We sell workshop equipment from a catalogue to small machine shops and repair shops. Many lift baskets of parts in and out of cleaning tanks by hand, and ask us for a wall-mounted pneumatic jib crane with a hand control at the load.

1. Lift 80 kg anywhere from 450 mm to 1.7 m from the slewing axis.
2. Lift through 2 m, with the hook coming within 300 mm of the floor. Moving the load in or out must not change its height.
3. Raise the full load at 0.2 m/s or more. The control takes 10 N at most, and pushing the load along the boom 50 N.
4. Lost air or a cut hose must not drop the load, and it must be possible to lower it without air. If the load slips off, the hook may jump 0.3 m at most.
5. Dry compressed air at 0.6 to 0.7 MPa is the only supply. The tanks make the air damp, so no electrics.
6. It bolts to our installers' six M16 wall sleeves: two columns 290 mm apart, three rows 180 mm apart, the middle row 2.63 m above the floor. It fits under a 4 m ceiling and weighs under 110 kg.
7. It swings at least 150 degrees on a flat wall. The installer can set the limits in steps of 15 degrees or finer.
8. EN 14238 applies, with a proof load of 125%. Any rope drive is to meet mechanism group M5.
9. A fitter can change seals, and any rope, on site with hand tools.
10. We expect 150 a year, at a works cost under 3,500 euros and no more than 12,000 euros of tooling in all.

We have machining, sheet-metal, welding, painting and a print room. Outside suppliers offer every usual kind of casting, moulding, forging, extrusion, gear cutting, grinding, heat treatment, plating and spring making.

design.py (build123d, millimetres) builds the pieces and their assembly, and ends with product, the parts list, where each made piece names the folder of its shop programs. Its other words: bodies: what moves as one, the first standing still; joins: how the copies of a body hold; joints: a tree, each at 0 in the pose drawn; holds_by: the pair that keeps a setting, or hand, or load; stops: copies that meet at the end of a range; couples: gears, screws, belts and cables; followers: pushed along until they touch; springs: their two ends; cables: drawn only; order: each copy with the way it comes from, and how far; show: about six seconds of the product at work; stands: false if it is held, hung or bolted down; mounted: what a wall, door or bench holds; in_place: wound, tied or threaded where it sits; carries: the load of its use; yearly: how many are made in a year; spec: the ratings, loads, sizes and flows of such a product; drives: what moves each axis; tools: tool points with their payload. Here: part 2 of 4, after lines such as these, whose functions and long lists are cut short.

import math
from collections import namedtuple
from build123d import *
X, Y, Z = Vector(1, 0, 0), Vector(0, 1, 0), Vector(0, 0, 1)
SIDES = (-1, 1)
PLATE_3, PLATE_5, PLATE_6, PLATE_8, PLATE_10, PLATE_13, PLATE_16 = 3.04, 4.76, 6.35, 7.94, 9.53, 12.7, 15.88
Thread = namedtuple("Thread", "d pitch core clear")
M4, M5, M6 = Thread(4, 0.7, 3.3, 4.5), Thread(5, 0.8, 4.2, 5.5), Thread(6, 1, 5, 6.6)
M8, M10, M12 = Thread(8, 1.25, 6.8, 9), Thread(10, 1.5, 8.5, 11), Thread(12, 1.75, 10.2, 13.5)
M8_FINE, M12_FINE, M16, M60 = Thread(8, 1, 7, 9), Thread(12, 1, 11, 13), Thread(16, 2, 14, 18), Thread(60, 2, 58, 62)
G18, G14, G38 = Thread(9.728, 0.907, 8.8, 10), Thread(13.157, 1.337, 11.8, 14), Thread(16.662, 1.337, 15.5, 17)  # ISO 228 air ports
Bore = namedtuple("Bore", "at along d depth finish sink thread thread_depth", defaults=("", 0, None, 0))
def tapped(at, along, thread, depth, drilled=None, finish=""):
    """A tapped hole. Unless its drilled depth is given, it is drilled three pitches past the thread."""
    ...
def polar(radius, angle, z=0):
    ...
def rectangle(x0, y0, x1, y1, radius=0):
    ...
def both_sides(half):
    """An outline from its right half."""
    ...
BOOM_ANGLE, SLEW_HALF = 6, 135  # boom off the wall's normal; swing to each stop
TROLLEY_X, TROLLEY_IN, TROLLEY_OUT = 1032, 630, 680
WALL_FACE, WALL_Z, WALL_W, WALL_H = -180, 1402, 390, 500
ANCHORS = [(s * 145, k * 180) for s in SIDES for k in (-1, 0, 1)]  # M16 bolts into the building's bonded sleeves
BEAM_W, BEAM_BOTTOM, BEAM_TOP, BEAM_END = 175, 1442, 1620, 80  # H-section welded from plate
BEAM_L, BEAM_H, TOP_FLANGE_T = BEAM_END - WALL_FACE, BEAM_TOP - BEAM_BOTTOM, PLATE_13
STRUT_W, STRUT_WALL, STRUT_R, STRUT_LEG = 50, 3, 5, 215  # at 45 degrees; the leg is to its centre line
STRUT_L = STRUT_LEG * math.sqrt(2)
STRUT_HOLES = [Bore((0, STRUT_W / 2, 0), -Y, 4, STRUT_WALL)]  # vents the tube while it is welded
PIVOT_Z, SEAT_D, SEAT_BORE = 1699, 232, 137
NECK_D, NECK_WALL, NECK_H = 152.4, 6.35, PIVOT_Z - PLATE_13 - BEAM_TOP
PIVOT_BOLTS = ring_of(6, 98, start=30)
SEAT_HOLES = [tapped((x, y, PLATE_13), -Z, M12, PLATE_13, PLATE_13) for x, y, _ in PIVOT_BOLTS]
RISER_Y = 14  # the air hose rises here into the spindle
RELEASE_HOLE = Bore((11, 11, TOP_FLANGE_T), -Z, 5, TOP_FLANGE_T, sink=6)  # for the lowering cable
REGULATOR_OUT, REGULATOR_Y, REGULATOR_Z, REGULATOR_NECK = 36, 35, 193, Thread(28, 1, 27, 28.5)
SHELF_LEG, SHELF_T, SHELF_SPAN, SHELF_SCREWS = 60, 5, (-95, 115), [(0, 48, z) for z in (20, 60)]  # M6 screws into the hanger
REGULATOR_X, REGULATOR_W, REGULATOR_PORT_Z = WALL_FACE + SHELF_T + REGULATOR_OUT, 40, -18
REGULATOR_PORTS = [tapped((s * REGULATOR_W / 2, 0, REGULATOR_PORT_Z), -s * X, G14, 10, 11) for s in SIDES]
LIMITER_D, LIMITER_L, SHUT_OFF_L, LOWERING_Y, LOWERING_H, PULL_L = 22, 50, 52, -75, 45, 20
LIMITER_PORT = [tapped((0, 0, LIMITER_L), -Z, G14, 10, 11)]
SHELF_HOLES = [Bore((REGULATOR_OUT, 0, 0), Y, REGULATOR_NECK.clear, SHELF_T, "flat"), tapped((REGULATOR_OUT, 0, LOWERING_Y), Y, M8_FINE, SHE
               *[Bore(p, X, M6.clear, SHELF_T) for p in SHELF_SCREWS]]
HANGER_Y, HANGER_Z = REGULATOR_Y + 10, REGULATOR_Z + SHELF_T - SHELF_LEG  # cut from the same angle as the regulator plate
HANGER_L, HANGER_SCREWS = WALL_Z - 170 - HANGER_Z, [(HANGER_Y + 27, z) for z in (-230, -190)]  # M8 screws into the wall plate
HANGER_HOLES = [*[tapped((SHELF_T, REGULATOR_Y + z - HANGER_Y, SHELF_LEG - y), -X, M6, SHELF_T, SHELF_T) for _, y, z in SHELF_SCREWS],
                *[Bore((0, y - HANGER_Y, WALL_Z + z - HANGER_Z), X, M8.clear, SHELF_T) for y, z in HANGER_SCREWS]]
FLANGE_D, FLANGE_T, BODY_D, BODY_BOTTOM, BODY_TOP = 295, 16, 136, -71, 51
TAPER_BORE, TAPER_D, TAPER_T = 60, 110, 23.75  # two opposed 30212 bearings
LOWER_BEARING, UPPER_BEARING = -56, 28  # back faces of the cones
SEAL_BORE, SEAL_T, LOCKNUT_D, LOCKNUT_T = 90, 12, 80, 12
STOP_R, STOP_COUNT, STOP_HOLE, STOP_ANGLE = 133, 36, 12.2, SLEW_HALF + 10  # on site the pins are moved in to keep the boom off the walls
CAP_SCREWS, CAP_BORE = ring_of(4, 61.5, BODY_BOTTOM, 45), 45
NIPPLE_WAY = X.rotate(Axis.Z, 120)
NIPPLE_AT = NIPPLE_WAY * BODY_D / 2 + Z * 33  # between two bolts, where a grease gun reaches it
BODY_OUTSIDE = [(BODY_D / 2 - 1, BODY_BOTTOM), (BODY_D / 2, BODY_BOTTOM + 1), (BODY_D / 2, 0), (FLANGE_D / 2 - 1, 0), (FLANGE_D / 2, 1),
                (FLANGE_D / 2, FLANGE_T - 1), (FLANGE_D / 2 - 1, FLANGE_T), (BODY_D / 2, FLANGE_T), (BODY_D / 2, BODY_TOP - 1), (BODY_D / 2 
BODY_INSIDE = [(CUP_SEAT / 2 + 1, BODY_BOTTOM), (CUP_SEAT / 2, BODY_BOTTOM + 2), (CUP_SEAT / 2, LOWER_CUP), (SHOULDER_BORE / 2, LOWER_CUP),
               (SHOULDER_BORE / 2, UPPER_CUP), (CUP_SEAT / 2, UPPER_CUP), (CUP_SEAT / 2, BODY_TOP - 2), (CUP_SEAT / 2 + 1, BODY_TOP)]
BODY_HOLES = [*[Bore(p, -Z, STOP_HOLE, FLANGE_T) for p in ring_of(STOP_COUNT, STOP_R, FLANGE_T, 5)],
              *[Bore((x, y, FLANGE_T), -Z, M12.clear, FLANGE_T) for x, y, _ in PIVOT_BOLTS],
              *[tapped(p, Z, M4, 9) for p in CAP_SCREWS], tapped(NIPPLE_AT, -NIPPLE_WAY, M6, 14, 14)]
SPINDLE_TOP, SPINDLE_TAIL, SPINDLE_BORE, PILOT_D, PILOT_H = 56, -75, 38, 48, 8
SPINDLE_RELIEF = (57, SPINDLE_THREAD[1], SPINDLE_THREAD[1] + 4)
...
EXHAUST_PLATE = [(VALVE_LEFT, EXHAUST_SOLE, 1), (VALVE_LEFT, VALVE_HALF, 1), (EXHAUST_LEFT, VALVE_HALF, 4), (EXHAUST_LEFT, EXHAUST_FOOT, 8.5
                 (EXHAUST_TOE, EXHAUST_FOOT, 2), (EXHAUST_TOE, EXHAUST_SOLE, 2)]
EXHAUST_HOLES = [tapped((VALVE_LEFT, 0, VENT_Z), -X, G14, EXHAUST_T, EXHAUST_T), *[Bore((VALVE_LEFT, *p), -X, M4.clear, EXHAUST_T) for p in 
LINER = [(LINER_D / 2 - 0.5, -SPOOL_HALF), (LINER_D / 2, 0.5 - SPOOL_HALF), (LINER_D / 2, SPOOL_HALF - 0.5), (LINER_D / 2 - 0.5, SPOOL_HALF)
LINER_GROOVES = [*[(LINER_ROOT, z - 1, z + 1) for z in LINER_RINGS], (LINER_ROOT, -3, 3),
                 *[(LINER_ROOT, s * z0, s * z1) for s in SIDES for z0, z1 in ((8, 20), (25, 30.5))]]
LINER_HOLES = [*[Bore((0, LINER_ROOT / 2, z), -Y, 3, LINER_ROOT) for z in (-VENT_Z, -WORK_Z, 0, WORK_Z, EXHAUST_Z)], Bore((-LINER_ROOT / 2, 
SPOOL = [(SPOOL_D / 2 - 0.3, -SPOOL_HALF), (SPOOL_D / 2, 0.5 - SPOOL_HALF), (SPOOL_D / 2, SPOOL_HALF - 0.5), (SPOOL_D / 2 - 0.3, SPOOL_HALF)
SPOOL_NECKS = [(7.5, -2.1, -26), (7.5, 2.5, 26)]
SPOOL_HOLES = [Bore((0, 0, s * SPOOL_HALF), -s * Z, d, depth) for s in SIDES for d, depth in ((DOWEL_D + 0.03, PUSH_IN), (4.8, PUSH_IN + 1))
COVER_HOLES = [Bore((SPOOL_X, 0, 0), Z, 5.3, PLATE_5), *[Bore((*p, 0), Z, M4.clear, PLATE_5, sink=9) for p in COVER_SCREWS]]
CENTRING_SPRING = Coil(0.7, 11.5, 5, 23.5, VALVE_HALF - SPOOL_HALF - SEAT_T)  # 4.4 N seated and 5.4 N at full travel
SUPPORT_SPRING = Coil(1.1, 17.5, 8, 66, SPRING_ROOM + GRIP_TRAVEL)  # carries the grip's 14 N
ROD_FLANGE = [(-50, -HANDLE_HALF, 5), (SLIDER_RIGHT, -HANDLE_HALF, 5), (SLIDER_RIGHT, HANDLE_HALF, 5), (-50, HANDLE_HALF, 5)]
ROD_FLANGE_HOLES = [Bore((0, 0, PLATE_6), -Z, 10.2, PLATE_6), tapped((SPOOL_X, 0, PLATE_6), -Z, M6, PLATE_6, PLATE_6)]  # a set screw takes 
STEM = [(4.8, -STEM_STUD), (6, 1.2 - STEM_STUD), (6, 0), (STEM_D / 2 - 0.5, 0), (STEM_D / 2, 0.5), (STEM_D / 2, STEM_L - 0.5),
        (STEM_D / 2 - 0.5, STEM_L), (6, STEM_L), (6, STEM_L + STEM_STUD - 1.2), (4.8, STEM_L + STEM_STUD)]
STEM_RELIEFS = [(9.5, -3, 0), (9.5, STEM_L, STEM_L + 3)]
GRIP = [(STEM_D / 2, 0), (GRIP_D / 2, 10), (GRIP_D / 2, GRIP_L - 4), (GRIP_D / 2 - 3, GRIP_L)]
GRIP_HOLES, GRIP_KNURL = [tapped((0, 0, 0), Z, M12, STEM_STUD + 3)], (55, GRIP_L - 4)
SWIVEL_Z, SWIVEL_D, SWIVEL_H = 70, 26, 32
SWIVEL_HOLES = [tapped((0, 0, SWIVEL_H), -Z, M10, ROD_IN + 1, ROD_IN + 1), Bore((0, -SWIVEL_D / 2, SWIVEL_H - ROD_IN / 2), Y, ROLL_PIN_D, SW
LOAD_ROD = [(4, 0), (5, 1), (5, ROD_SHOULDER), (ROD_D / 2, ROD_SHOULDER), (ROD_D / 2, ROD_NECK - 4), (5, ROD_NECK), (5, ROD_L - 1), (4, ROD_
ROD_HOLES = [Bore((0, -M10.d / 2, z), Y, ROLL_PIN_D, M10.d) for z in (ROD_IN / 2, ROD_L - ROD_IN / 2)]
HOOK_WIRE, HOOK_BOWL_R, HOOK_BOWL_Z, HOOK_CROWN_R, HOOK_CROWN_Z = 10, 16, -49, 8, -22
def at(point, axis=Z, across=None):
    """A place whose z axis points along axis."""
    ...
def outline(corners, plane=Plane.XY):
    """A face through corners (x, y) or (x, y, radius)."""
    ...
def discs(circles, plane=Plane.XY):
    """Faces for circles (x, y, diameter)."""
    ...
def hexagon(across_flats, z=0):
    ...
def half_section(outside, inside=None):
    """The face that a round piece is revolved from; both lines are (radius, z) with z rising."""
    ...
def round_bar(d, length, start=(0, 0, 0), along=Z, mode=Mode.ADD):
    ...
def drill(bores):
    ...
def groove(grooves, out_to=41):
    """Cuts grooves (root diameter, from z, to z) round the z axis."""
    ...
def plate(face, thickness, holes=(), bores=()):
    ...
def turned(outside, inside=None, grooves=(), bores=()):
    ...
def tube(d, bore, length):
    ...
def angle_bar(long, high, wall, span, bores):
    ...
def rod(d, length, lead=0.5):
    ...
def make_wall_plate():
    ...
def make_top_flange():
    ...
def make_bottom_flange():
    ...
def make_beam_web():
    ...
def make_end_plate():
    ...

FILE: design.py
def make_strut():
    with BuildPart() as strut:
        with BuildSketch(Plane.YZ):
            RectangleRounded(STRUT_W, STRUT_W, STRUT_R)
            RectangleRounded(STRUT_W - 2 * STRUT_WALL, STRUT_W - 2 * STRUT_WALL, STRUT_R - STRUT_WALL, mode=Mode.SUBTRACT)
        extrude(amount=STRUT_L, both=True)
        mitres = both_sides([(STRUT_L / 2 + STRUT_W, -STRUT_W), (STRUT_L / 2 - STRUT_W, STRUT_W)])
        extrude(outline(mitres), STRUT_W, both=True, mode=Mode.INTERSECT)
        drill(STRUT_HOLES)
    return strut.part


def make_neck():
    return tube(NECK_D, NECK_D - 2 * NECK_WALL, NECK_H)


def make_seat_ring():
    return plate(discs([(0, 0, SEAT_D)]), PLATE_13, [(0, 0, SEAT_BORE)], SEAT_HOLES)


def make_regulator_plate():
    return angle_bar(SHELF_LEG, SHELF_LEG, SHELF_T, SHELF_SPAN, SHELF_HOLES)


def make_hanger():
    """An angle whose standing leg ends just above the regulator plate."""
    with BuildPart() as hanger:
        extrude(outline(rectangle(0, 0, SHELF_T, SHELF_LEG)), HANGER_L)
        extrude(outline(rectangle(0, SHELF_LEG - SHELF_T, SHELF_LEG, SHELF_LEG), Plane.XY.offset(SHELF_LEG + 2)), HANGER_L - SHELF_LEG - 2)
        drill(HANGER_HOLES)
    return hanger.part


# ---------------------------------------------------------------- pivot and head
def make_pivot_body():
    return turned(BODY_OUTSIDE, BODY_INSIDE, bores=BODY_HOLES)


def make_spindle():
    return turned(SPINDLE_OUTSIDE, SPINDLE_INSIDE, [SPINDLE_RELIEF], SPINDLE_HOLES)


def make_pivot_cap():
    return plate(discs([(0, 0, BODY_D - 2)]), PLATE_3, [(0, 0, CAP_BORE), *[(x, y, M4.clear) for x, y, _ in CAP_SCREWS]])


def make_stop_pin():
    with BuildPart() as pin:
        revolve(half_section(STOP_SHANK + STOP_POST), Axis.Z)
        extrude(hexagon(STOP_AF), STOP_COLLAR)
    return pin.part


def make_stop_sleeve():
    return tube(SLEEVE_D, SLEEVE_BORE, SLEEVE_L)


def make_head_base():
    return plate(outline(HEAD_BASE), BASE_T, [(0, 0, PILOT_D)], BASE_HOLES)


def make_head_plate():
    return plate(outline(HEAD_PLATE), PLATE_8, HEAD_PLATE_HOLES)


def make_hub_cap():
    return turned(HUB_OUTSIDE, HUB_INSIDE, bores=HUB_HOLES)


def make_cross_plate():
    return plate(outline(CROSS_PLATE), PLATE_13, bores=CROSS_HOLES)


def make_trunnion():
    with BuildPart() as trunnion:
        Cylinder(TRUNNION_D / 2, TRUNNION_L)
        groove(TRUNNION_GROOVES)
        drill(TRUNNION_HOLES)
    return trunnion.part


def make_brace_rod():
    return rod(M10.d, BRACE_L)


# ---------------------------------------------------------------- boom
def make_rail():
    with BuildPart() as rail:
        extrude(outline(RAIL_SECTION, Plane.YZ), BOOM_L)
        for chamber in RAIL_CHAMBERS:
            extrude(outline(chamber, Plane.YZ), BOOM_L, mode=Mode.SUBTRACT)
        extrude(discs([(*p, M6.core) for p in RAIL_PORTS], Plane.YZ), BOOM_L, mode=Mode.SUBTRACT)
        drill(RAIL_HOLES)
    return rail.part


def make_housing():
    with BuildPart() as housing:
        with BuildSketch(Plane.YZ):
            RectangleRounded(HOUSING_W, HOUSING_H, HOUSING_R)
            RectangleRounded(HOUSING_W - 2 * HOUSING_WALL, HOUSING_H - 2 * HOUSING_WALL, HOUSING_R - HOUSING_WALL, mode=Mode.SUBTRACT)
        extrude(amount=BOOM_L)
        extrude(outline(HATCH, Plane.XZ), -HOUSING_W, mode=Mode.SUBTRACT)
        drill(HOUSING_HOLES + HATCH_HOLES)
    return housing.part


def cheek_holes(side):
    def spot(x, z, y=CHEEK_HALF):
        return x - BOOM_ROOT, side * y, z - RAIL_Z

    return [tapped(spot(*ROOT_BOLT), -side * Y, M12, 25), *[tapped(spot(*p), -side * Y, M10, 20) for p in CHEEK_BOLTS],
            *[Bore(spot(CHEEK_NUT_X + s * NUT_PITCH / 2, RAIL_Z + z, RAIL_HALF + TONGUE_T), -side * Y, M8.clear, TONGUE_T) for s in SIDES for z in T_SLOTS],
            *[Bore(spot(p.X, p.Z, WIDE_GAP / 2), side * Y, BALL_BORE, (CHEEK_DOWEL_L - WIDE_GAP) / 2 + 0.5, "seat") for p in CHEEK_DOWELS]]


def cheek(side):
    """The rail butts against its step, and its tongue is screwed to the rail's side slots."""
    with BuildPart() as piece:
        extrude(outline(CHEEK, Plane.XZ.offset(WIDE_GAP / 2)), CHEEK_HALF - WIDE_GAP / 2)
        for y0, y1 in ((0, RAIL_HALF), (RAIL_HALF + TONGUE_T, HEAD_HALF)):
            extrude(outline(rectangle(0, -y1, CHEEK_END, -y0)), HOUSING_H, both=True, mode=Mode.SUBTRACT)
        if side > 0:
            mirror(about=Plane.XZ, mode=Mode.REPLACE)
        drill(cheek_holes(side))
    return piece.part


def make_near_cheek():
    return cheek(-1)


def make_far_cheek():
    return cheek(1)


def make_cheek_shim():
    return plate(outline([(x, z - RAIL_Z, r) for x, z, r in SHIM]), SHIM_T, [(x, z - RAIL_Z, d) for x, z, d in BOOM_BOLT_HOLES])


def make_slot_nut():
    return plate(outline(rectangle(-NUT_L / 2, -NUT_W / 2, NUT_L / 2, NUT_W / 2)), NUT_T, bores=NUT_HOLES)


def make_rail_stop():
    return angle_bar(ANGLE_L, ANGLE_H, ANGLE_T, (-ANGLE_W / 2, ANGLE_W / 2), ANGLE_HOLES)


def make_tip_plate():
    return plate(outline(TIP_PLATE), TIP_T, bores=TIP_HOLES + TIP_SLANT_HOLES)


def make_root_block():
    return plate(outline(CAP_OUTLINE, Plane.XY.offset(-BLOCK_T)), BLOCK_T, bores=ROOT_BLOCK_HOLES + ROOT_BLOCK_WAYS)


def make_hose_clamp():
    return plate(outline(CLAMP, Plane.XY.offset(-CLAMP_W / 2)), CLAMP_W, bores=CLAMP_HOLES)


def hose_eye(plane):
    with BuildSketch(plane) as eye:
        SlotOverall(HOSE_PITCH + HOSE_D + 0.5, EYE_D)
    return eye.sketch


def make_hose_carrier():
    """It glides on the rail's lips. The hose passes through it crosswise, so that the loops stack when the carriers close up."""
    with BuildPart() as carrier:
        extrude(outline(CARRIER, Plane.YZ), CARRIER_L / 2, both=True)
        extrude(hose_eye(Plane((0, 0, EYE_Z - RAIL_Z), X, Y)), CARRIER_WEB, both=True, mode=Mode.SUBTRACT)
    return carrier.part


def make_hatch_cover():
    x, z = HATCH_L / 2 + HATCH_LAP, HATCH_H / 2 + HATCH_LAP
    holes = [*[(*p, 4.8) for p in HATCH_SCREWS], *[(line * GROMMET_PITCH, GROMMET_Z - AXIS_Z, GROMMET_HOLE) for line in LINES]]
    return plate(outline(rectangle(-x, -z, x, z, 20)), HATCH_T, holes)


# ---------------------------------------------------------------- cylinder
def cylinder_cap(bores):
    with BuildPart() as cap:
        extrude(outline(CAP_OUTLINE), -CAP_T)
        round_bar(SPIGOT_D, SPIGOT_L)
        chamfer(cap.edges().sort_by(Axis.Z)[-1], 1)
        groove([ORING_GROOVE])
        drill(bores)
    return cap.part


def make_root_cap():
    return cylinder_cap(ROOT_CAP_HOLES + ROOT_CAP_WAYS)


def make_tail_cap():
    return cylinder_cap(TAIL_CAP_HOLES + TAIL_CAP_WAYS)


def make_tie_bolt():
    return rod(M6.d, TIE_L)


def make_spacer_rod():
    return rod(M8.d, SPACER_ROD_L + STUD_IN)


def make_piston():
    return turned(PISTON, grooves=[*WEAR_GROOVES, SEAL_GROOVE], bores=PISTON_HOLES)


def make_sheave_fork():
    return plate(outline(FORK, Plane.XY.offset(-FORK_T / 2)), FORK_T, bores=FORK_HOLES)


def make_rope_gland():
    with BuildPart() as gland:
        revolve(half_section(GLAND), Axis.Z)
        groove([GLAND_RELIEF])
        extrude(hexagon(GLAND_AF), GLAND_HEAD)
        drill([GLAND_BORE])
    return gland.part


# ---------------------------------------------------------------- sheaves, rollers and trolley
def roller_rim(d):
    return [(d / 2 - 0.5, -ROLLER_W / 2), (d / 2, 0.5 - ROLLER_W / 2), (d / 2, ROLLER_W / 2 - 0.5), (d / 2 - 0.5, ROLLER_W / 2)]


def rope_groove(pitch):
    """Cuts a groove with a round bottom and flared flanks."""
    apex = (pitch - ROPE_D) / 2 + GROOVE_R - GROOVE_R / math.sin(math.radians(GROOVE_FLARE))
    out, wide, _ = polar(14, GROOVE_FLARE)
    revolve(outline([(apex, 0, GROOVE_R), *[(apex + out, s * wide) for s in SIDES]], Plane.XZ), Axis.Z, mode=Mode.SUBTRACT)


def sheave(pitch):
    with BuildPart() as piece:
        revolve(half_section(roller_rim(pitch + 2 * RIM), ROLLER_INSIDE), Axis.Z)
        rope_groove(pitch)
    return piece.part


def make_large_sheave():
    return sheave(LARGE_PITCH)


def make_small_sheave():
    return sheave(SMALL_PITCH)


def make_wheel():
    return turned(roller_rim(WHEEL_D), ROLLER_INSIDE)


def make_side_roller():
    return turned(roller_rim(SIDE_ROLLER_D), ROLLER_INSIDE)


def make_wheel_spacer():
    return tube(SPACER_D, SPACER_BORE, WHEEL_SPACER)


def make_short_spacer():
    return tube(SPACER_D, SPACER_BORE, SHORT_SPACER)


def make_long_spacer():
    return tube(SPACER_D, SPACER_BORE, LONG_SPACER)


def pin_lines(grip):
    """A headed pin's outline, and the groove for its clip."""
    end = grip + PIN_PLAY + CLIP_GROOVE + PIN_END
    return ([(PIN_HEAD_D / 2, -PIN_HEAD_T), (PIN_HEAD_D / 2, 0), (PIN_D / 2, 0), (PIN_D / 2, end - 0.4), (PIN_D / 2 - 0.4, end)],
            (CLIP_D, grip + PIN_PLAY, grip + PIN_PLAY + CLIP_GROOVE))


def headed_pin(grip):
    outside, clip_groove = pin_lines(grip)
    return turned(outside, grooves=[clip_groove])


def make_sheave_pin():
    return headed_pin(TROLLEY_W)


def make_fork_pin():
    return headed_pin(FORK_W)


def make_wheel_axle():
    return headed_pin(AXLE_GRIP)


def make_trolley_body():
    with BuildPart() as body:
        extrude(outline(TROLLEY, Plane.XY.offset(TROLLEY_BOTTOM)), TROLLEY_TOP - TROLLEY_BOTTOM)
        extrude(outline(TROLLEY_WINDOW), TROLLEY_W, both=True, mode=Mode.SUBTRACT)
        channel = rectangle(-NARROW_GAP / 2, ROPE_CHANNEL_Z, NARROW_GAP / 2, TROLLEY_TOP)
        extrude(outline(channel, Plane.YZ), TROLLEY_TAIL, both=True, mode=Mode.SUBTRACT)
        drill(TROLLEY_HOLES)
    return body.part


def make_tow_arm():
    with BuildPart() as arm:
        extrude(outline(TOW_ARM), PLATE_6)
        extrude(hose_eye(Plane((EYE_Y, EYE_Z - AXLE_Z, 0), X, Z)), PLATE_6, mode=Mode.SUBTRACT)
        drill(TOW_HOLES)
    return arm.part


# ---------------------------------------------------------------- runaway catch
def make_catch_sheave():
    with BuildPart() as piece:
        revolve(half_section(CATCH_RIM, CATCH_SEAT + CATCH_DRUM), Axis.Z)
        rope_groove(CATCH_PITCH)
        drill(CATCH_HOLES)
    return piece.part


def make_catch_hub():
    return turned(ECCENTRIC, bores=ECCENTRIC_HOLES)


def make_ratchet():
    return plate(outline(RATCHET), PLATE_5, bores=RATCHET_HOLES)


def make_pawl():
    """Its tail flies out, and its head hooks in."""
    with BuildPart() as pawl:
        section = outline(rectangle(PAWL_IN, 0, PAWL_OUT, PLATE_5), Plane.XZ.rotated((0, 0, PAWL_TAIL)))
        revolve(section, Axis.Z, PAWL_HOOK - PAWL_TAIL)
        extrude(outline(PAWL_HEAD), PLATE_5)
        drill(PAWL_HOLES)
    return pawl.part


def make_pawl_spring():
    return coil_spring(PAWL_SPRING)


def make_catch_shoe():
    """Its rib stands in the sheave's groove, just under the rope."""
    with BuildPart() as shoe:
        extrude(outline(SHOE, Plane.XY.offset(SHOE_TOP)), -SHOE_H)
        extrude(outline(rectangle(-RIB_W / 2, SHOE_TOP, RIB_W / 2, RIB_TOP), Plane.YZ), SHOE_L / 2, both=True)
        drill(SHOE_HOLES)
    return shoe.part


# ---------------------------------------------------------------- handle
def make_hook_block():
    with BuildPart() as block:
        extrude(outline(HOOK_BLOCK), BLOCK_W / 2, both=True)
        extrude(outline(rectangle(BLOCK_FLOOR, -NARROW_GAP / 2, 2 * BLOCK_TOP, NARROW_GAP / 2, 8), Plane.YZ), SMALL_PITCH, both=True, mode=Mode.SUBTRACT)
        drill(HOOK_BLOCK_HOLES)
    return block.part


def make_hose_lug():
    with BuildPart() as lug:
        extrude(outline(LUG), PLATE_5)
        extrude(hose_eye(Plane((*LUG_EYE, 0), Y, Z)), PLATE_5, mode=Mode.SUBTRACT)
        extrude(discs([(*p, M4.clear) for p in LUG_SCREWS]), PLATE_5, mode=Mode.SUBTRACT)
    return lug.part


def make_load_rod():
    return turned(LOAD_ROD, bores=ROD_HOLES)

def make_rod_flange():
    return plate(outline(ROD_FLANGE), PLATE_6, bores=ROD_FLANGE_HOLES)


def make_slider():
    with BuildPart() as slider:
        extrude(outline(SLIDER, Plane.XZ), HANDLE_HALF, both=True)
        step = rectangle(VALVE_LEFT, SLIDER_BOTTOM, SLIDER_LEFT, VALVE_HALF)
        extrude(outline(step, Plane.XZ), HANDLE_HALF, both=True, mode=Mode.SUBTRACT)
        drill(SLIDER_HOLES)
    return slider.part


def make_valve_block():
    with BuildPart() as block:
        extrude(outline(VALVE, Plane.XZ), HANDLE_HALF, both=True)
        drill(VALVE_HOLES)
        revolve(Pos(SPOOL_X, 0, 0) * half_section(VALVE_INSIDE), Axis((SPOOL_X, 0, 0), Z), mode=Mode.SUBTRACT)
    return block.part


def make_exhaust_plate():
    return plate(outline(EXHAUST_PLATE, Plane.XZ.offset(-HANDLE_HALF)), 2 * HANDLE_HALF, bores=EXHAUST_HOLES)


def make_valve_cover():
    return plate(outline(rectangle(VALVE_LEFT, -HANDLE_HALF, SLIDER_LEFT - 0.5, HANDLE_HALF, 1)), PLATE_5, bores=COVER_HOLES)


def make_valve_sleeve():
    return turned(LINER, [(SPOOL_BORE / 2, s * SPOOL_HALF) for s in SIDES], LINER_GROOVES, LINER_HOLES)


def make_sleeve_spacer():
    return tube(LINER_D, SPRING_BORE, VALVE_HALF - SPOOL_HALF)


def make_spool():
    with BuildPart() as spool:
        revolve(half_section(SPOOL), Axis.Z)
        for d, z0, z1 in SPOOL_NECKS:
            revolve(outline(rectangle(d / 2, z0, SPOOL_D, z1, SPOOL_FILLET), Plane.XZ), Axis.Z, mode=Mode.SUBTRACT)
        drill(SPOOL_HOLES)
    return spool.part


def coil_spring(coil):
    return tube(coil.outer, coil.outer - 2 * coil.wire, coil.fitted)


def make_centring_spring():
    return coil_spring(CENTRING_SPRING)


def make_support_spring():
    return coil_spring(SUPPORT_SPRING)


def make_grip_stem():
    return turned(STEM, grooves=STEM_RELIEFS)


def make_grip():
    return turned(GRIP, bores=GRIP_HOLES)


# ---------------------------------------------------------------- bought parts
SOCKET_HEADS = {4: (7, 3), 6: (10, 5), 10: (16, 8), 12: (18, 10)}  # ISO 4762: head, key
BUTTON_HEADS = {4: (7.6, 2.2, 2.5), 8: (14, 4.4, 5), 10: (17.5, 5.5, 6)}  # ISO 7380: head, height, key
SUNK_HEADS = {4: (8.96, 2.5), 5: (11.2, 3)}  # ISO 10642: head, key
ACROSS_FLATS = {5: 8, 6: 10, 10: 16, 12: 18, 16: 24, 28: 34}


def screw(thread, length, head, key):
    """A socket screw with its head's outline."""
    r, top = thread.d / 2, head[-1][1]
    with BuildPart() as piece:
        revolve(half_section([(r - 0.5, -length), (r, 0.5 - length), *head]), Axis.Z)
        extrude(hexagon(key, top), -0.55 * (top - head[0][1]), mode=Mode.SUBTRACT)
    return piece.part


def make_cap_screw(thread, length):
    d, (head, key) = thread.d, SOCKET_HEADS[thread.d]
    return screw(thread, length, [(d / 2, 0), (head / 2, 0), (head / 2, 0.9 * d), (0.45 * head, d)], key)


def make_button_screw(thread, length):
    head, high, key = BUTTON_HEADS[thread.d]
    return screw(thread, length, [(thread.d / 2, 0), (head / 2, 0), (head / 2, 0.15 * high), (0.45 * head, 0.4 * high), (0.22 * head, high)], key)


def make_sunk_screw(thread, length):
    head, key = SUNK_HEADS[thread.d]
    return screw(thread, length, [(thread.d / 2, (thread.d - head) / 2), (head / 2, 0)], key)


def make_set_screw(thread, length):
    return screw(thread, length, [(thread.d / 2, -4), (thread.d / 2, 0)], thread.d / 2)


def make_pawl_screw():
    return screw(M4, SHOULDER_THREAD, [(M4.d / 2, 0), (SHOULDER_D / 2, 0), (SHOULDER_D / 2, SHOULDER_L), (4.5, SHOULDER_L), (4.5, SHOULDER_L + 4)], 2.5)


def make_hatch_screw():
    return screw(Thread(4.2, 1.4, 3.3, 4.8), 9.5, [(2.1, 0), (4, 0), (4, 2), (2.6, 3.5)], 3)


def make_anchor_bolt():
    with BuildPart() as bolt:
        extrude(hexagon(ACROSS_FLATS[16]), 10)
        round_bar(M16.d, 50, along=-Z)
    return bolt.part


def make_nut(thread, height, collar=0):
    with BuildPart() as nut:
        extrude(hexagon(ACROSS_FLATS[thread.d]), height)
        if collar:
            round_bar(ACROSS_FLATS[thread.d] - 1, height + collar)
        Hole(thread.d / 2)
    return nut.part


def make_clip():
    with BuildPart() as clip:
        with BuildSketch():
            Circle(CLIP_D)
            Circle(CLIP_D / 2, mode=Mode.SUBTRACT)
            Rectangle(CLIP_D, 5.2, align=(Align.MIN, Align.CENTER), mode=Mode.SUBTRACT)
        extrude(amount=0.7)
    return clip.part


def make_circlip():
    with BuildPart() as clip:
        with BuildSketch():
            Circle(CIRCLIP_D / 2 + 3)
            Circle(CIRCLIP_D / 2, mode=Mode.SUBTRACT)
            Rectangle(CIRCLIP_D, 3, align=(Align.MIN, Align.CENTER), mode=Mode.SUBTRACT)
        extrude(amount=1.2)
    return clip.part


def make_outer_ring(d, ring_bore, seal_bore):
    """A ball bearing's outer ring, with its balls and seals."""
    ring, seal = ring_bore / 2, seal_bore / 2
    return turned([(d / 2, 0), (d / 2, BALL_W)], [(ring, 0), (ring, 0.3), (seal, 0.3), (seal, BALL_W - 0.3), (ring, BALL_W - 0.3), (ring, BALL_W)])


def make_bearing_cone():
    """The inner ring with its rollers and cage."""
    return turned([(41, 0), (41, 2), (50.45, 4.75), (46.45, 20.75), (38, 22)], [(TAPER_BORE / 2 + 1.5, 0), (TAPER_BORE / 2, 1.5), (TAPER_BORE / 2, 22)])


def make_bearing_cup():
    return turned([(TAPER_D / 2, 4.75), (TAPER_D / 2, TAPER_T - 1.5), (TAPER_D / 2 - 1.5, TAPER_T)], [(50.5, 4.75), (45.75, TAPER_T)])


def make_shaft_seal():
    lip = SEAL_BORE / 2
    with BuildPart() as seal:
        section = [(TAPER_D / 2 + 0.1, 0), (TAPER_D / 2 + 0.1, SEAL_T), (lip + 1, SEAL_T), (lip + 1, 6), (lip - 0.2, 3), (lip + 1, 1), (lip + 3, 1), (lip + 3, 9), (52, 9), (52, 0)]
        revolve(outline(section, Plane.XZ), Axis.Z)
    return seal.part


def make_locknut():
    with BuildPart() as nut:
        round_bar(LOCKNUT_D, LOCKNUT_T)
        Hole(M60.d / 2)
        with PolarLocations(LOCKNUT_D / 2, 4):
            Box(6, 7, 2 * LOCKNUT_T, mode=Mode.SUBTRACT)
    return nut.part


def make_grease_nipple():
    with BuildPart() as nipple:
        revolve(half_section([(3, -6), (3, 3), (2, 5), (3.2, 8), (2, 10)]), Axis.Z)
        extrude(hexagon(7), 3)
    return nipple.part


def make_buffer(d, thread, stud):
    return turned([(thread.d / 2, -stud), (thread.d / 2, 0), (d / 2, 0), (d / 2, BUFFER_L - 2), (d / 2 - 2, BUFFER_L)])


def make_rope_terminal():
    """Its skirt is crimped and sealed on the coat, to keep air out of the strands."""
    stud = [(M5.d / 2, -TERMINAL_THREAD), (M5.d / 2, 0), (TERMINAL_D / 2, 0), (TERMINAL_D / 2, TERMINAL_L)]
    return turned(stud, bores=[Bore((0, 0, TERMINAL_L), -Z, ROPE_D, TERMINAL_SKIRT)])


def make_rope_seal():
    """A U-cup, its lips toward +z. Two stand back to back with grease between them: the inner one seals, the outer one wipes."""
    bore, rim = ROPE_D / 2, ROPE_SEAL_D / 2
    with BuildPart() as seal:
        lips = [(rim + 0.4, ROPE_SEAL_W), (rim - 0.6, ROPE_SEAL_W), ((bore + rim) / 2, ROPE_SEAL_W / 2), (bore + 0.6, ROPE_SEAL_W), (bore - 0.25, ROPE_SEAL_W)]
        revolve(outline([(bore + 0.1, 0), (rim - 0.1, 0), (rim + 0.4, ROPE_SEAL_W / 2), *lips], Plane.XZ), Axis.Z)
    return seal.part


def make_o_ring(bore, cord):
    with BuildPart() as ring:
        Torus((bore + cord) / 2, cord / 2)
    return ring.part


def make_barrel():
    r = BORE_D / 2
    return turned([(r + BARREL_WALL, 0), (r + BARREL_WALL, BARREL_L)], [(r + 0.8, 0), (r, 3), (r, BARREL_L - 3), (r + 0.8, BARREL_L)])


def make_piston_seal():
    root, lip = SEAL_GROOVE[0] / 2, BORE_D / 2
    with BuildPart() as seal:
        half = [(root, 0), (root + 1.5, 0), (root + 3, 2.5), (lip - 1.2, 0), (lip + 0.4, 0), (lip - 0.5, 3)]
        revolve(outline([*half, *[(r, 7.5 - z) for r, z in reversed(half)]], Plane.XZ), Axis.Z)
    return seal.part


def make_slider_bush():
    r = BUSH_D / 2
    return turned([(r - 0.4, 0), (r, 0.8), (r, BUSH_L - 0.8), (r - 0.4, BUSH_L)], [(BUSH_BORE / 2, 0), (BUSH_BORE / 2, BUSH_L)])


def make_wear_ring():
    d, z0, z1 = WEAR_GROOVES[0]
    return tube(BORE_D - 0.1, d, z1 - z0 - 0.2)


def port_stud(thread, across_flats):
    """The threaded end and the hexagon of an air fitting."""
    round_bar(thread.d, PORT_L, along=-Z)
    extrude(hexagon(across_flats), 5)


def air_way(*points):
    for a, b in zip(points, points[1:]):
        round_bar(HOSE_BORE, (Vector(b) - Vector(a)).length, a, Vector(b) - Vector(a), Mode.SUBTRACT)


def hose_socket(mouth, inward, d=HOSE_D):
    round_bar(d, SOCKET_DEPTH, mouth, inward, Mode.SUBTRACT)


def make_straight_fitting(length, thread=G14, across_flats=17):
    with BuildPart() as fitting:
        port_stud(thread, across_flats)
        round_bar(across_flats - 1, length)
        air_way((0, 0, -PORT_L), (0, 0, length))
        hose_socket((0, 0, length), -Z)
    return fitting.part


def make_lowering_valve():
    """It is shut until the cable pulls its poppet, and then blows out at its side."""
    with BuildPart() as valve:
        port_stud(G18, 14)
        round_bar(16, LOWERING_H - 15, (0, 0, 5))
        round_bar(9, LOWERING_H)
        round_bar(0.8, PORT_L + 12, (0, 0, -PORT_L), mode=Mode.SUBTRACT)
        round_bar(4, 9, (0, 0, 18), X, Mode.SUBTRACT)
        hose_socket((0, 0, LOWERING_H), -Z, PILOT_HOSE_D)
    return valve.part


def make_pilot_elbow():
    with BuildPart() as elbow:
        round_bar(M5.d, ELBOW_STUD, along=-Z)
        extrude(hexagon(8), 5)
        round_bar(8, THROTTLE_OUT + 5)
        round_bar(9, ELBOW_ARM, (0, 0, THROTTLE_OUT), X)
        round_bar(3, ELBOW_STUD + THROTTLE_OUT + 2, (0, 0, -ELBOW_STUD), mode=Mode.SUBTRACT)
        round_bar(2.5, ELBOW_ARM, (0, 0, THROTTLE_OUT), X, Mode.SUBTRACT)
        hose_socket((ELBOW_ARM, 0, THROTTLE_OUT), -X, PILOT_HOSE_D)
    return elbow.part


def make_holding_valve():
    """The pilot line enters on its axis and the lifting line beside it."""
    with BuildPart() as valve:
        port_stud(G38, 22)
        round_bar(21, HOLDING_L)
        round_bar(8, 22, (0, 0, 9.5), X)  # the lowering throttle's screw, which faces the hatch
        with BuildSketch(Plane.XY.offset(14)), Locations((HOLDING_ARM / 2, 0)):
            SlotCenterToCenter(HOLDING_ARM, SOCKET_D)
        extrude(amount=HOLDING_L - 14)
        air_way((0, 0, -PORT_L), (0, 0, 20))
        with Locations((HOLDING_ARM / 2, 0, 20)):
            Box(HOLDING_ARM + 6, 6, 6, mode=Mode.SUBTRACT)
        air_way((HOLDING_ARM, 0, 20), (HOLDING_ARM, 0, HOLDING_L))
        hose_socket((0, 0, HOLDING_L), -Z, PILOT_HOSE_D)
        hose_socket((HOLDING_ARM, 0, HOLDING_L), -Z)
    return valve.part


def make_flow_limiter():
    with BuildPart() as limiter:
        port_stud(G14, 19)
        revolve(half_section([(9, 5), (10, 7), (10, 26), (3, 28), (3, 40), (6.5, 40), (6.5, 50)]), Axis.Z)
        air_way((0, 0, -PORT_L), (0, 0, 22))
        round_bar(4, 20, (0, -10, 16), Y, Mode.SUBTRACT)
    return limiter.part


def make_throttle():
    with BuildPart() as throttle:
        port_stud(G14, 17)
        revolve(half_section([(8, 5), (8, 21), (2.5, 21), (2.5, 24), (5.5, 24), (5.5, 29)]), Axis.Z)
        round_bar(SOCKET_D - 1, THROTTLE_ARM, (0, 0, THROTTLE_OUT), X)
        round_bar(6, PORT_L + THROTTLE_OUT + 4, (0, 0, -PORT_L), mode=Mode.SUBTRACT)
        air_way((0, 0, THROTTLE_OUT), (THROTTLE_ARM, 0, THROTTLE_OUT))
        hose_socket((THROTTLE_ARM, 0, THROTTLE_OUT), -X)
    return throttle.part


def make_lifting_elbow():
    with BuildPart() as elbow:
        port_stud(G14, 17)
        round_bar(16, 21)
        round_bar(SOCKET_D - 1, THROTTLE_ARM, (0, 0, THROTTLE_OUT), X)
        round_bar(6, PORT_L + THROTTLE_OUT + 4, (0, 0, -PORT_L), mode=Mode.SUBTRACT)
        air_way((0, 0, THROTTLE_OUT), (THROTTLE_ARM, 0, THROTTLE_OUT))
        hose_socket((THROTTLE_ARM, 0, THROTTLE_OUT), -X)
    return elbow.part


def make_silencer():
    with BuildPart() as silencer:
        port_stud(G14, 17)
        round_bar(SOCKET_D - 1, 34)
        round_bar(36, 74, (2, 0, 27), -X)
        air_way((0, 0, -PORT_L), (0, 0, 27))
        round_bar(8, 66, (1, 0, 27), -X, Mode.SUBTRACT)
    return silencer.part


def make_filter_regulator():
    half = REGULATOR_W / 2
    with BuildPart() as unit:
        extrude(outline(rectangle(-half, -half, half, half, 5)), 2 * REGULATOR_PORT_Z)
        bowl_and_knob = [(4, -122), (4, -110), (13, -108), (18, -98), (18, -20), (REGULATOR_NECK.d / 2, -20), (REGULATOR_NECK.d / 2, 14), (13, 14), (12, 42)]
        revolve(half_section(bowl_and_knob), Axis.Z)
        round_bar(12, 8, (0, half, REGULATOR_PORT_Z), Y)
        round_bar(40, 20, (0, half + 8, REGULATOR_PORT_Z - 3), Y)
        round_bar(HOSE_BORE, REGULATOR_W, (-half, 0, REGULATOR_PORT_Z), X, Mode.SUBTRACT)
        drill(REGULATOR_PORTS)
    return unit.part


def make_coupling_plug():
    """An elbow, with the plug for the plant's air hose pointing down."""
    with BuildPart() as plug:
        port_stud(G14, 17)
        round_bar(16, 24)
        round_bar(12, 38, (0, 0, 15), -X)
        round_bar(6, PORT_L + 19, (0, 0, -PORT_L), mode=Mode.SUBTRACT)
        air_way((0, 0, 15), (-38, 0, 15))
    return plug.part


def make_preset_regulator():
    with BuildPart() as regulator:
        port_stud(G14, 19)
        round_bar(LIMITER_D, LIMITER_L - 5, (0, 0, 5))
        air_way((0, 0, -PORT_L), (0, 0, LIMITER_L))
        drill(LIMITER_PORT)
    return regulator.part


def make_shut_off_valve():
    """The stop: its palm button latches and takes a padlock. Its back rests on the regulator plate."""
    with BuildPart() as valve:
        port_stud(G14, 17)
        extrude(outline(rectangle(-14, SHELF_T - REGULATOR_OUT, 14, 14, 3), Plane.XY.offset(5)), 34)
        round_bar(SOCKET_D, SHUT_OFF_L)
        round_bar(18, 20, (0, 14, 22), Y)
        round_bar(40, 10, (0, 34, 22), Y)
        air_way((0, 0, -PORT_L), (0, 0, SHUT_OFF_L))
        hose_socket((0, 0, SHUT_OFF_L), -Z)
    return valve.part


def make_pull_knob():
    """Its bush holds the lowering cable's sheath, and the wire runs on to the knob."""
    with BuildPart() as knob:
        round_bar(M8_FINE.d, PORT_L)
        round_bar(7, PULL_L)
        extrude(hexagon(13), -5)
        revolve(half_section([(9, -32), (11, -30), (11, -16), (4, -14), (4, -4)]), Axis.Z)
        hose_socket((0, 0, PULL_L), -Z, PILOT_HOSE_D)
    return knob.part


def make_grommet(wall):
    lip, waist = GROMMET_HOLE / 2 + 0.8, GROMMET_HOLE / 2
    return turned([(waist, -wall - 2.5), (lip, -wall), (waist, -wall), (waist, 0), (lip + 1, 0), (lip + 1, 2)], [(HOSE_D / 2, -wall - 2.5), (HOSE_D / 2, 2)])


def make_hose_union():
    """It hangs on the festoon hose, which its collet grips, and carries the recoil hose."""
    with BuildPart() as union:
        Cylinder(SOCKET_D / 2 - 0.5, UNION_L)
        Hole(HOSE_BORE / 2)
        for s in SIDES:
            hose_socket((0, 0, s * UNION_L / 2), -s * Z)
    return union.part


def make_swivel_nut():
    with BuildPart() as nut:
        round_bar(SWIVEL_D, SWIVEL_H)
        chamfer(nut.edges().filter_by(GeomType.CIRCLE), 3)
        revolve(half_section([(HOOK_WIRE / 2 + 0.05, 0), (HOOK_WIRE / 2 + 0.05, 6), (8.1, 6), (8.1, 11.1)]), Axis.Z, mode=Mode.SUBTRACT)
        drill(SWIVEL_HOLES)
    return nut.part


def make_hook():
    """A pear-shaped hook, with the swivel's stem on its crown."""
    lean = math.degrees(math.asin((HOOK_BOWL_R - HOOK_CROWN_R) / (HOOK_CROWN_Z - HOOK_BOWL_Z)))
    bowl, crown = [[Vector(s * polar(r, lean)[0], 0, z + polar(r, lean)[1]) for s in SIDES] for r, z in ((HOOK_BOWL_R, HOOK_BOWL_Z), (HOOK_CROWN_R, HOOK_CROWN_Z))]
    latch, top = crown[1] - bowl[1], HOOK_CROWN_Z + HOOK_CROWN_R
    with BuildPart() as hook:
        with BuildLine():
            ThreePointArc(bowl[1], (0, 0, HOOK_BOWL_Z - HOOK_BOWL_R), bowl[0])
            Line(bowl[0], crown[0])
            ThreePointArc(crown[0], (0, 0, top), crown[1])
        with BuildSketch(Plane(bowl[1], z_dir=-latch)):
            Circle(HOOK_WIRE / 2)
        sweep()
        round_bar(HOOK_WIRE - 2, latch.length + 2, bowl[1] - latch.normalized(), latch)
        revolve(half_section([(4, top), (4, top + 6), (HOOK_WIRE / 2, top + 8), (HOOK_WIRE / 2, 6), (8, 6), (8, 11)]), Axis.Z)
    return hook.part


# ---------------------------------------------------------------- places
WALL = Rot(0, 0, -BOOM_ANGLE)
OUT, ALONG_WALL = X.rotate(Axis.Z, -BOOM_ANGLE), Y.rotate(Axis.Z, -BOOM_ANGLE)
PIVOT, HEAD = WALL * Pos(0, 0, PIVOT_Z), Pos(0, 0, HEAD_Z)
REGULATOR = WALL * at((REGULATOR_X, REGULATOR_Y, REGULATOR_Z), Z, -Y)
SHELF = WALL * at((WALL_FACE + SHELF_T, REGULATOR_Y, REGULATOR_Z + SHELF_T), Y, X)
LIMITER, PULL = REGULATOR * at(REGULATOR_PORTS[0].at, -X, Z), SHELF * at((REGULATOR_OUT, SHELF_T, LOWERING_Y), -Y, X)
CATCH = at(DEFLECTOR_AT, -Y, X)
PAWLS = [CATCH * Rot(0, 0, angle) * Pos(0, 0, DRUM_FLOOR) for angle in (0, 180)]
PAWL_SPRINGS = [place * at(polar(PAWL_PIVOT, PAWL_SPRING_ANGLE, PLATE_5 / 2), polar(1, PAWL_SPRING_ANGLE)) for place in PAWLS]
MOVING_WAY, FIXED_WAY = Y.rotate(Axis.X, TWIST), Y.rotate(Axis.X, 2 * TWIST)
CARRIAGE, HANDLE = Pos(TROLLEY_X, 0, AXLE_Z), Pos(TROLLEY_X, 0, VALVE_Z)
FIXED_AT, MOVING_AT, HOOK_SHEAVE_AT = Vector(CAP_FACE + FORK_AXLE, 0, AXIS_Z), Vector(PISTON_X - FORK_AXLE, 0, AXIS_Z), Vector(TROLLEY_X, 0, BLOCK_Z)
TROLLEY_SHEAVES = [Vector(TROLLEY_X + s * SMALL_PITCH, 0, AXLE_Z) for s in SIDES]
AXLES = [Vector(TROLLEY_X + s * WHEEL_X, 0, AXLE_Z) for s in SIDES]
KEEPERS = [p + Z * KEEPER_Z for p in (HOOK_SHEAVE_AT, *TROLLEY_SHEAVES)]
LARGE_SHEAVES = [at(FIXED_AT, FIXED_WAY), *[at(MOVING_AT + MOVING_WAY * s * TWIN_Y, MOVING_WAY) for s in SIDES]]
SMALL_SHEAVES = [at(p, Y) for p in (*TROLLEY_SHEAVES, HOOK_SHEAVE_AT)]
WHEELS = [at(p + Y * s * WHEEL_Y, s * Y) for p in AXLES for s in SIDES]
SIDE_ROLLERS = [CARRIAGE * at((s * SIDE_ROLLER_X, 0, TROLLEY_BOTTOM - TWIN_Y), -Z) for s in SIDES]
BALL_BEARINGS = [place * Pos(0, 0, -BALL_W / 2) for place in LARGE_SHEAVES + SMALL_SHEAVES + WHEELS + SIDE_ROLLERS]
SHORT_SPACERS = [*[place * Pos(0, 0, z) for place in LARGE_SHEAVES[1:] + SMALL_SHEAVES for z in (-TWIN_Y, BALL_W / 2)],
                 *[place * Pos(0, 0, -TWIN_Y) for place in SIDE_ROLLERS], CATCH * Pos(-THROW, 0, RATCHET_Z + PLATE_5)]
LONG_SPACERS = [LARGE_SHEAVES[0] * Pos(0, 0, z) for z in (-BALL_W / 2 - LONG_SPACER, BALL_W / 2)]
FORKS = [at((CAP_FACE, 0, AXIS_Z), X.cross(FIXED_WAY), -FIXED_WAY), at((PISTON_X, 0, AXIS_Z), X.cross(MOVING_WAY), MOVING_WAY)]
PINS = {FORK_W: [at(p, way, way.cross(X)) for p, way in ((FIXED_AT, FIXED_WAY), (MOVING_AT, MOVING_WAY))],
        TROLLEY_W: [at(p, Y, -Z) for p in (*TROLLEY_SHEAVES, HOOK_SHEAVE_AT)], AXLE_GRIP: [at(p, Y, -Z) for p in AXLES]}
SLOT_NUTS = [*[(CHEEK_NUT_X, s, RAIL_Z + z) for s in SIDES for z in T_SLOTS], (CLAMP_X, 1, RAIL_Z + T_SLOTS[0])]
STOPS = [*[(PIVOT * Pos(polar(STOP_R, s * STOP_ANGLE, FLANGE_T)), FLANGE_T) for s in SIDES], (HEAD * at((STOP_R, 0, 0), -Z), BASE_T)]
ROOF_Z, TOW_X = RAIL_Z + RAIL_H - RAIL_ROOF, TROLLEY_X - TROLLEY_TAIL - PLATE_6
TIP_TERMINAL_X, CAP_TERMINAL_X = BOOM_TIP - 3, CAP_FACE + TERMINAL_THREAD - STUD_IN
UNIONS = [Vector(UNION_AT) + Y * s * UNION_Y for s in SIDES]
HATCH_AT = Vector(CLAMP_X, HOUSING_W / 2 + HATCH_T, AXIS_Z)
GROMMETS = [HATCH_AT + Vector(line * GROMMET_PITCH, 0, GROMMET_Z - AXIS_Z) for line in LINES]
HOSE_WAY = Z.rotate(Axis.Y, -60)
PORT_PLACES = [*[HANDLE * at((SPOOL_X, HANDLE_HALF, z), Y, HOSE_WAY) for z in (SUPPLY_Z, -WORK_PORT_Z, WORK_PORT_Z)], HANDLE * at((EXHAUST_LEFT, 0, VENT_Z), -X, Z)]


def in_boom(x, y=0, z=0):
    """A point measured from the cylinder's axis."""
    return Vector(x, y, AXIS_Z + z)


def point(place, *local):
    return (place * Pos(*local)).position


# ---------------------------------------------------------------- rope and hoses
def wrap(body, centre, pitch, start, end, axle=Y):
    """The rope round a sheave, between two angles that count from +x toward +z."""
    step, axis = 30 if end > start else -30, Axis((0, 0, 0), axle)
    spokes = [X.rotate(axis, -angle) for angle in range(start, end + step, step)]
    return [[body, Vector(centre) + spoke * pitch / 2, spoke.rotate(axis, -3 * step)] for spoke in spokes]


def rope_way():
    fixed, first, second = [place.position for place in LARGE_SHEAVES]
    return [*[["boom", (TIP_TERMINAL_X - TERMINAL_L + depth, 0, ROPE_Z), -X] for depth in (TERMINAL_SKIRT, 0)],
            *wrap("trolley", TROLLEY_SHEAVES[1], SMALL_PITCH, 90, 180), *wrap("block", HOOK_SHEAVE_AT, SMALL_PITCH, 0, -180),
            *wrap("trolley", TROLLEY_SHEAVES[0], SMALL_PITCH, 0, 90), *wrap("boom", DEFLECTOR_AT, CATCH_PITCH, 270, 90),
            ["boom", in_boom(CAP_BACK - GLAND_HEAD, *GLAND_AT), X], ["boom", in_boom(CAP_FACE, *GLAND_AT), X],
            *wrap("piston", first, LARGE_PITCH, -90, 90, MOVING_WAY), *wrap("boom", fixed, LARGE_PITCH, 90, 270, FIXED_WAY),
            *wrap("piston", second, LARGE_PITCH, -90, 90, MOVING_WAY),
            *[["boom", in_boom(CAP_TERMINAL_X + TERMINAL_L - depth, *ANCHOR_AT), -X] for depth in (0, TERMINAL_SKIRT)]]


def plugged(body, mouth, way):
    """A hose's start in a push-in socket."""
    return [[body, mouth - way * SOCKET_DEPTH, way], [body, mouth, way]]


def backward(way):
    return [[body, spot, -direction] for body, spot, direction in reversed(way)]


def rising(*spots):
    """Points of a hose that runs up beside the wall."""
    return [["bracket", point(WALL, *spot), Z] for spot in spots]


def riser_way():
    """From the shut-off valve up through the hollow spindle, where it twists with the slew, to the boom's root."""
    inlet = in_boom(BOOM_ROOT - FITTING_L, *SUPPLY_AT)
    return [*plugged("bracket", point(LIMITER, 0, 0, LIMITER_L + SHUT_OFF_L), ALONG_WALL),
            *rising((REGULATOR_X, REGULATOR_Y + 185, 260), (REGULATOR_X, REGULATOR_Y + 108, 640), (30, 142, BEAM_BOTTOM - 20), (0, RISER_Y, BEAM_TOP - 24), (0, RISER_Y, BEAM_TOP + 6), (0, 0, PIVOT_Z)),
            ["boom", (0, 0, inlet.Z - 70), Z], ["boom", (70, 0, inlet.Z), X], *backward(plugged("boom", inlet, -X))]


def release_way():
    """The lowering cable, from its knob, beside the riser and through the root block, to the valve on the cylinder."""
    hole, beside = RELEASE_HOLE.at[:2], (6, 7)
    return [*plugged("bracket", point(PULL, 0, 0, PULL_L), Z),
            *rising((REGULATOR_X, REGULATOR_Y + LOWERING_Y, 640), (30, 114, BEAM_BOTTOM - 20), (*hole, BEAM_TOP - 40), (*hole, BEAM_TOP + 6), (*beside, PIVOT_Z)),
            ["boom", (*beside, AXIS_Z - 80), Z], *[["boom", in_boom(x, *RELEASE_AT), X] for x in (70, BOOM_ROOT + BLOCK_T)],
            *backward(plugged("boom", in_boom(CAP_BACK - LOWERING_H, *RELEASE_AT), -X))]


def return_way():
    """From the check valve through the root cap's corner, and along the barrel to the tail cap."""
    return [*plugged("boom", in_boom(BOOM_ROOT + BLOCK_T + LIMITER_L + CHECK_L, *FEED_AT), X),
            *[["boom", in_boom(x, *RETURN_AT), X] for x in (CAP_BACK - 100, BARREL_START)], *backward(plugged("boom", in_boom(BARREL_END - FITTING_L, *RETURN_AT), -X))]


def lay(line, body, spot, along, across):
    """A point of one line, from the middle of the three."""
    along = Vector(along).normalized()
    return [body, Vector(spot) + along.cross(across).cross(along).normalized() * line * HOSE_PITCH / 2, along]


def festoon_way(line):
    """From inside the housing, through the hatch and the clamp, and in three loops to the trolley's arm."""
    mouth, out = {SUPPLY: (in_boom(BOOM_ROOT + BLOCK_T + FITTING_L, *SUPPLY_AT), X), PILOT: (in_boom(CAP_BACK - HOLDING_L, *PORT_AT), -X),
                  LIFTING: (in_boom(CAP_BACK - HOLDING_L, PORT_AT[0] + HOLDING_ARM, PORT_AT[1]), -X)}[line]
    inside, outside = GROMMETS[line + 1] - Y * (HATCH_T + 5), GROMMETS[line + 1] + Y * 3
    way = [*plugged("boom", mouth, out), ["boom", inside - (out + Y) * HOSE_BEND, out], ["boom", inside, Y], ["boom", outside, Y],
           ["boom", outside + (Y - Z) * HOSE_BEND, -Z],
           *[lay(line, "boom", (CLAMP_X, RAIL_HALF + CLAMP_GRIP / 2, RAIL_Z + T_SLOTS[0] - s * CLAMP_W), -Z, X) for s in SIDES]]
    wide, low = CARRIER_WEB / 2 + HOSE_BEND, EYE_Z - HOSE_BEND
    for body, before, x, bottom, along, across in zip(("inner carrier", "outer carrier"), (CLAMP_X, CARRIERS_X[0]), CARRIERS_X, LOOPS_Z, (X, X - Y), (Y, X)):
        way += [lay(line, body, ((before + x) / 2, 0, bottom), along, across), lay(line, body, (x, -wide, low), Z, X),
                *[lay(line, body, (x, s * CARRIER_WEB / 2, EYE_Z), Y, X) for s in SIDES], lay(line, body, (x, wide, low), -Z, X)]
    return [*way, lay(line, "outer carrier", ((CARRIERS_X[1] + TOW_X) / 2, EYE_Y / 2, LOOPS_Z[2]), X, Y),
            *[lay(line, "trolley", (x, EYE_Y, EYE_Z), X, Y) for x in (TOW_X, TOW_X + PLATE_6)]]


def coiled(line, quarters, first):
    """Quarter turns (body, radius, z, pitch); the pilot line lies outside, in the groove between the other two."""
    way = []
    for k, (body, radius, z, pitch) in enumerate(quarters, first):
        spoke = X.rotate(Axis.Z, -90 * k)
        along = (spoke.cross(Z) * 2 * math.pi * radius - Z * pitch).normalized()
        way.append([body, COIL_AT + spoke * (radius + 4.5 * (line == PILOT)) + Z * z + along.cross(spoke) * line * HOSE_D / 2, along])
    return way


def recoil_way(line):
    """The recoil hose pulls on the hook block's lug; two slack turns lead on to the valve and leave the grip free."""
    shares = [k / (4 * COIL_TURNS) for k in range(4 * COIL_TURNS + 1, -1, -1)]
    stretched = [("trolley" if s > 0.3 else "block", COIL_R, COIL_H * s - 4 * COIL_SAG * s * (1 - s), (COIL_H - 4 * COIL_SAG * (1 - 2 * s)) / COIL_TURNS) for s in shares]
    mouth = point(PORT_PLACES[line + 1], ELBOW_ARM if line == PILOT else THROTTLE_ARM, 0, THROTTLE_OUT)
    eye = HOOK_SHEAVE_AT + Vector(LUG_EYE[0], BLOCK_W / 2, LUG_EYE[1])
    return [*coiled(line, stretched + [("block", *turn) for turn in TAIL_TURNS], -1),
            lay(line, "block", eye + Vector(-38, 40, 8), X - Z / 4, Z), *[lay(line, "block", eye + Y * y, -Y, Z) for y in (PLATE_5, 0)],
            *coiled(line, [("block", *turn) for turn in SLACK_TURNS], 1), *backward(plugged("grip", mouth, HOSE_WAY))]

def hose_ways(line):
    """The festoon and the recoil hose of the supply or the lifting line, which meet in a union."""
    union = UNIONS[line == LIFTING]
    return (festoon_way(line) + backward(plugged("trolley", union + Z * UNION_L / 2, Z)), plugged("trolley", union - Z * UNION_L / 2, -Z) + recoil_way(line))


if __name__ == "__main__":
    head_plate, stop_pin, stop_sleeve, brace_rod, slot_nut = make_head_plate(), make_stop_pin(), make_stop_sleeve(), make_brace_rod(), make_slot_nut()
    tie_bolt, spacer_rod, sheave_fork, hose_carrier = make_tie_bolt(), make_spacer_rod(), make_sheave_fork(), make_hose_carrier()
    large_sheave, small_sheave, wheel, side_roller = make_large_sheave(), make_small_sheave(), make_wheel(), make_side_roller()
    wheel_spacer, short_spacer, long_spacer, clip, pawl = make_wheel_spacer(), make_short_spacer(), make_long_spacer(), make_clip(), make_pawl()
    inner_ring, outer_ring, cap_ring = tube(12.5, BALL_BORE, BALL_W), make_outer_ring(BALL_D, 17.4, 12.6), make_o_ring(ORING_GROOVE[0], ORING_CORD)
    cone, cup, buffer, terminal = make_bearing_cone(), make_bearing_cup(), make_buffer(BUFFER_D, M6, BUFFER_STUD), make_rope_terminal()
    m6x20, m8x20, lock_nut, thin_nut = make_cap_screw(M6, 20), make_button_screw(M8, 20), make_nut(M10, 8.4, 3), make_nut(M5, 2.5)
    tapers = [PIVOT * Pos(0, 0, LOWER_BEARING), PIVOT * at((0, 0, UPPER_BEARING), -Z)]
    assembly = Compound(children=[
        WALL * at((WALL_FACE - PLATE_16, 0, WALL_Z), X, Y) * make_wall_plate(),  # Wall plate-1
        WALL * Pos(0, 0, BEAM_TOP - TOP_FLANGE_T) * make_top_flange(),  # Top flange-1
        WALL * Pos(0, 0, BEAM_BOTTOM) * make_bottom_flange(),  # Bottom flange-1
        WALL * at((WALL_FACE, PLATE_8 / 2, BEAM_BOTTOM + PLATE_10), -Y, X) * make_beam_web(),  # Beam web-1
        WALL * at((BEAM_END, 0, BEAM_BOTTOM), X, Y) * make_end_plate(),  # End plate-1
        WALL * at((WALL_FACE + STRUT_LEG / 2, 0, BEAM_BOTTOM - STRUT_LEG / 2), -Y, X + Z) * make_strut(),  # Strut-1
        WALL * Pos(0, 0, BEAM_TOP) * make_neck(),  # Neck-1
        PIVOT * Pos(0, 0, -PLATE_13) * make_seat_ring(),  # Seat ring-1
        *[WALL * at((WALL_FACE, y, WALL_Z + z), X) * tube(30, 17, 3) for y, z in ANCHORS],  # Anchor washer
        *[WALL * at((WALL_FACE + 3, y, WALL_Z + z), X) * make_anchor_bolt() for y, z in ANCHORS],  # Anchor bolt
        WALL * Pos(WALL_FACE, HANGER_Y, HANGER_Z) * make_hanger(),  # Hanger-1
        *[WALL * at((WALL_FACE + SHELF_T, y, WALL_Z + z), X) * m8x20 for y, z in HANGER_SCREWS],  # Hanger screw
        SHELF * make_regulator_plate(),  # Regulator plate-1
        *[SHELF * at(Vector(p) + X * SHELF_T, X) * make_cap_screw(M6, 12) for p in SHELF_SCREWS],  # Regulator screw
        REGULATOR * make_filter_regulator(),  # Filter regulator-1
        REGULATOR * Pos(0, 0, SHELF_T) * make_nut(REGULATOR_NECK, 6),  # Panel nut-1
        REGULATOR * at(REGULATOR_PORTS[1].at, X, Z) * make_coupling_plug(),  # Coupling plug-1
        LIMITER * make_preset_regulator(),  # Force limiter-1
        LIMITER * Pos(0, 0, LIMITER_L) * make_shut_off_valve(),  # Shut-off valve-1
        PULL * make_pull_knob(),  # Pull knob-1

        PIVOT * make_pivot_body(),  # Pivot body-1
        *[PIVOT * Pos(x, y, FLANGE_T) * tube(24, 13, 2.5) for x, y, _ in PIVOT_BOLTS],  # Pivot washer
        *[PIVOT * Pos(x, y, FLANGE_T + 2.5) * make_cap_screw(M12, 35) for x, y, _ in PIVOT_BOLTS],  # Pivot bolt
        *[place * cup for place in tapers],  # Bearing cup
        *[place * cone for place in tapers],  # Bearing cone
        PIVOT * Pos(0, 0, BODY_TOP - SEAL_T) * make_shaft_seal(),  # Shaft seal-1
        PIVOT * at(NIPPLE_AT, NIPPLE_WAY) * make_grease_nipple(),  # Grease nipple-1
        Pos(0, 0, PIVOT_Z) * make_spindle(),  # Spindle-1
        Pos(0, 0, PIVOT_Z + LOWER_BEARING - LOCKNUT_T) * make_locknut(),  # Bearing nut-1
        PIVOT * Pos(0, 0, BODY_BOTTOM - PLATE_3) * make_pivot_cap(),  # Pivot cap-1
        *[PIVOT * at((x, y, z - PLATE_3), -Z) * make_button_screw(M4, 10) for x, y, z in CAP_SCREWS],  # Pivot cap screw
        *[place * stop_pin for place, _ in STOPS],  # Stop pin
        *[place * Pos(0, 0, STOP_COLLAR) * stop_sleeve for place, _ in STOPS],  # Stop sleeve
        *[place * at((0, 0, -through), -Z) * make_nut(M12, 10.8, 3.6) for place, through in STOPS],  # Stop nut

        HEAD * make_head_base(),  # Head base-1
        *[HEAD * at((0, y, 0), -Y, X) * head_plate for y in (-HEAD_HALF, HEAD_HALF + PLATE_8)],  # Head plate
        *[HEAD * Pos(x, y, BASE_T) * make_cap_screw(M10, 40) for x, y, _ in HEAD_SCREWS],  # Head screw
        HEAD * Pos(0, 0, BASE_T) * make_hub_cap(),  # Hub cap-1
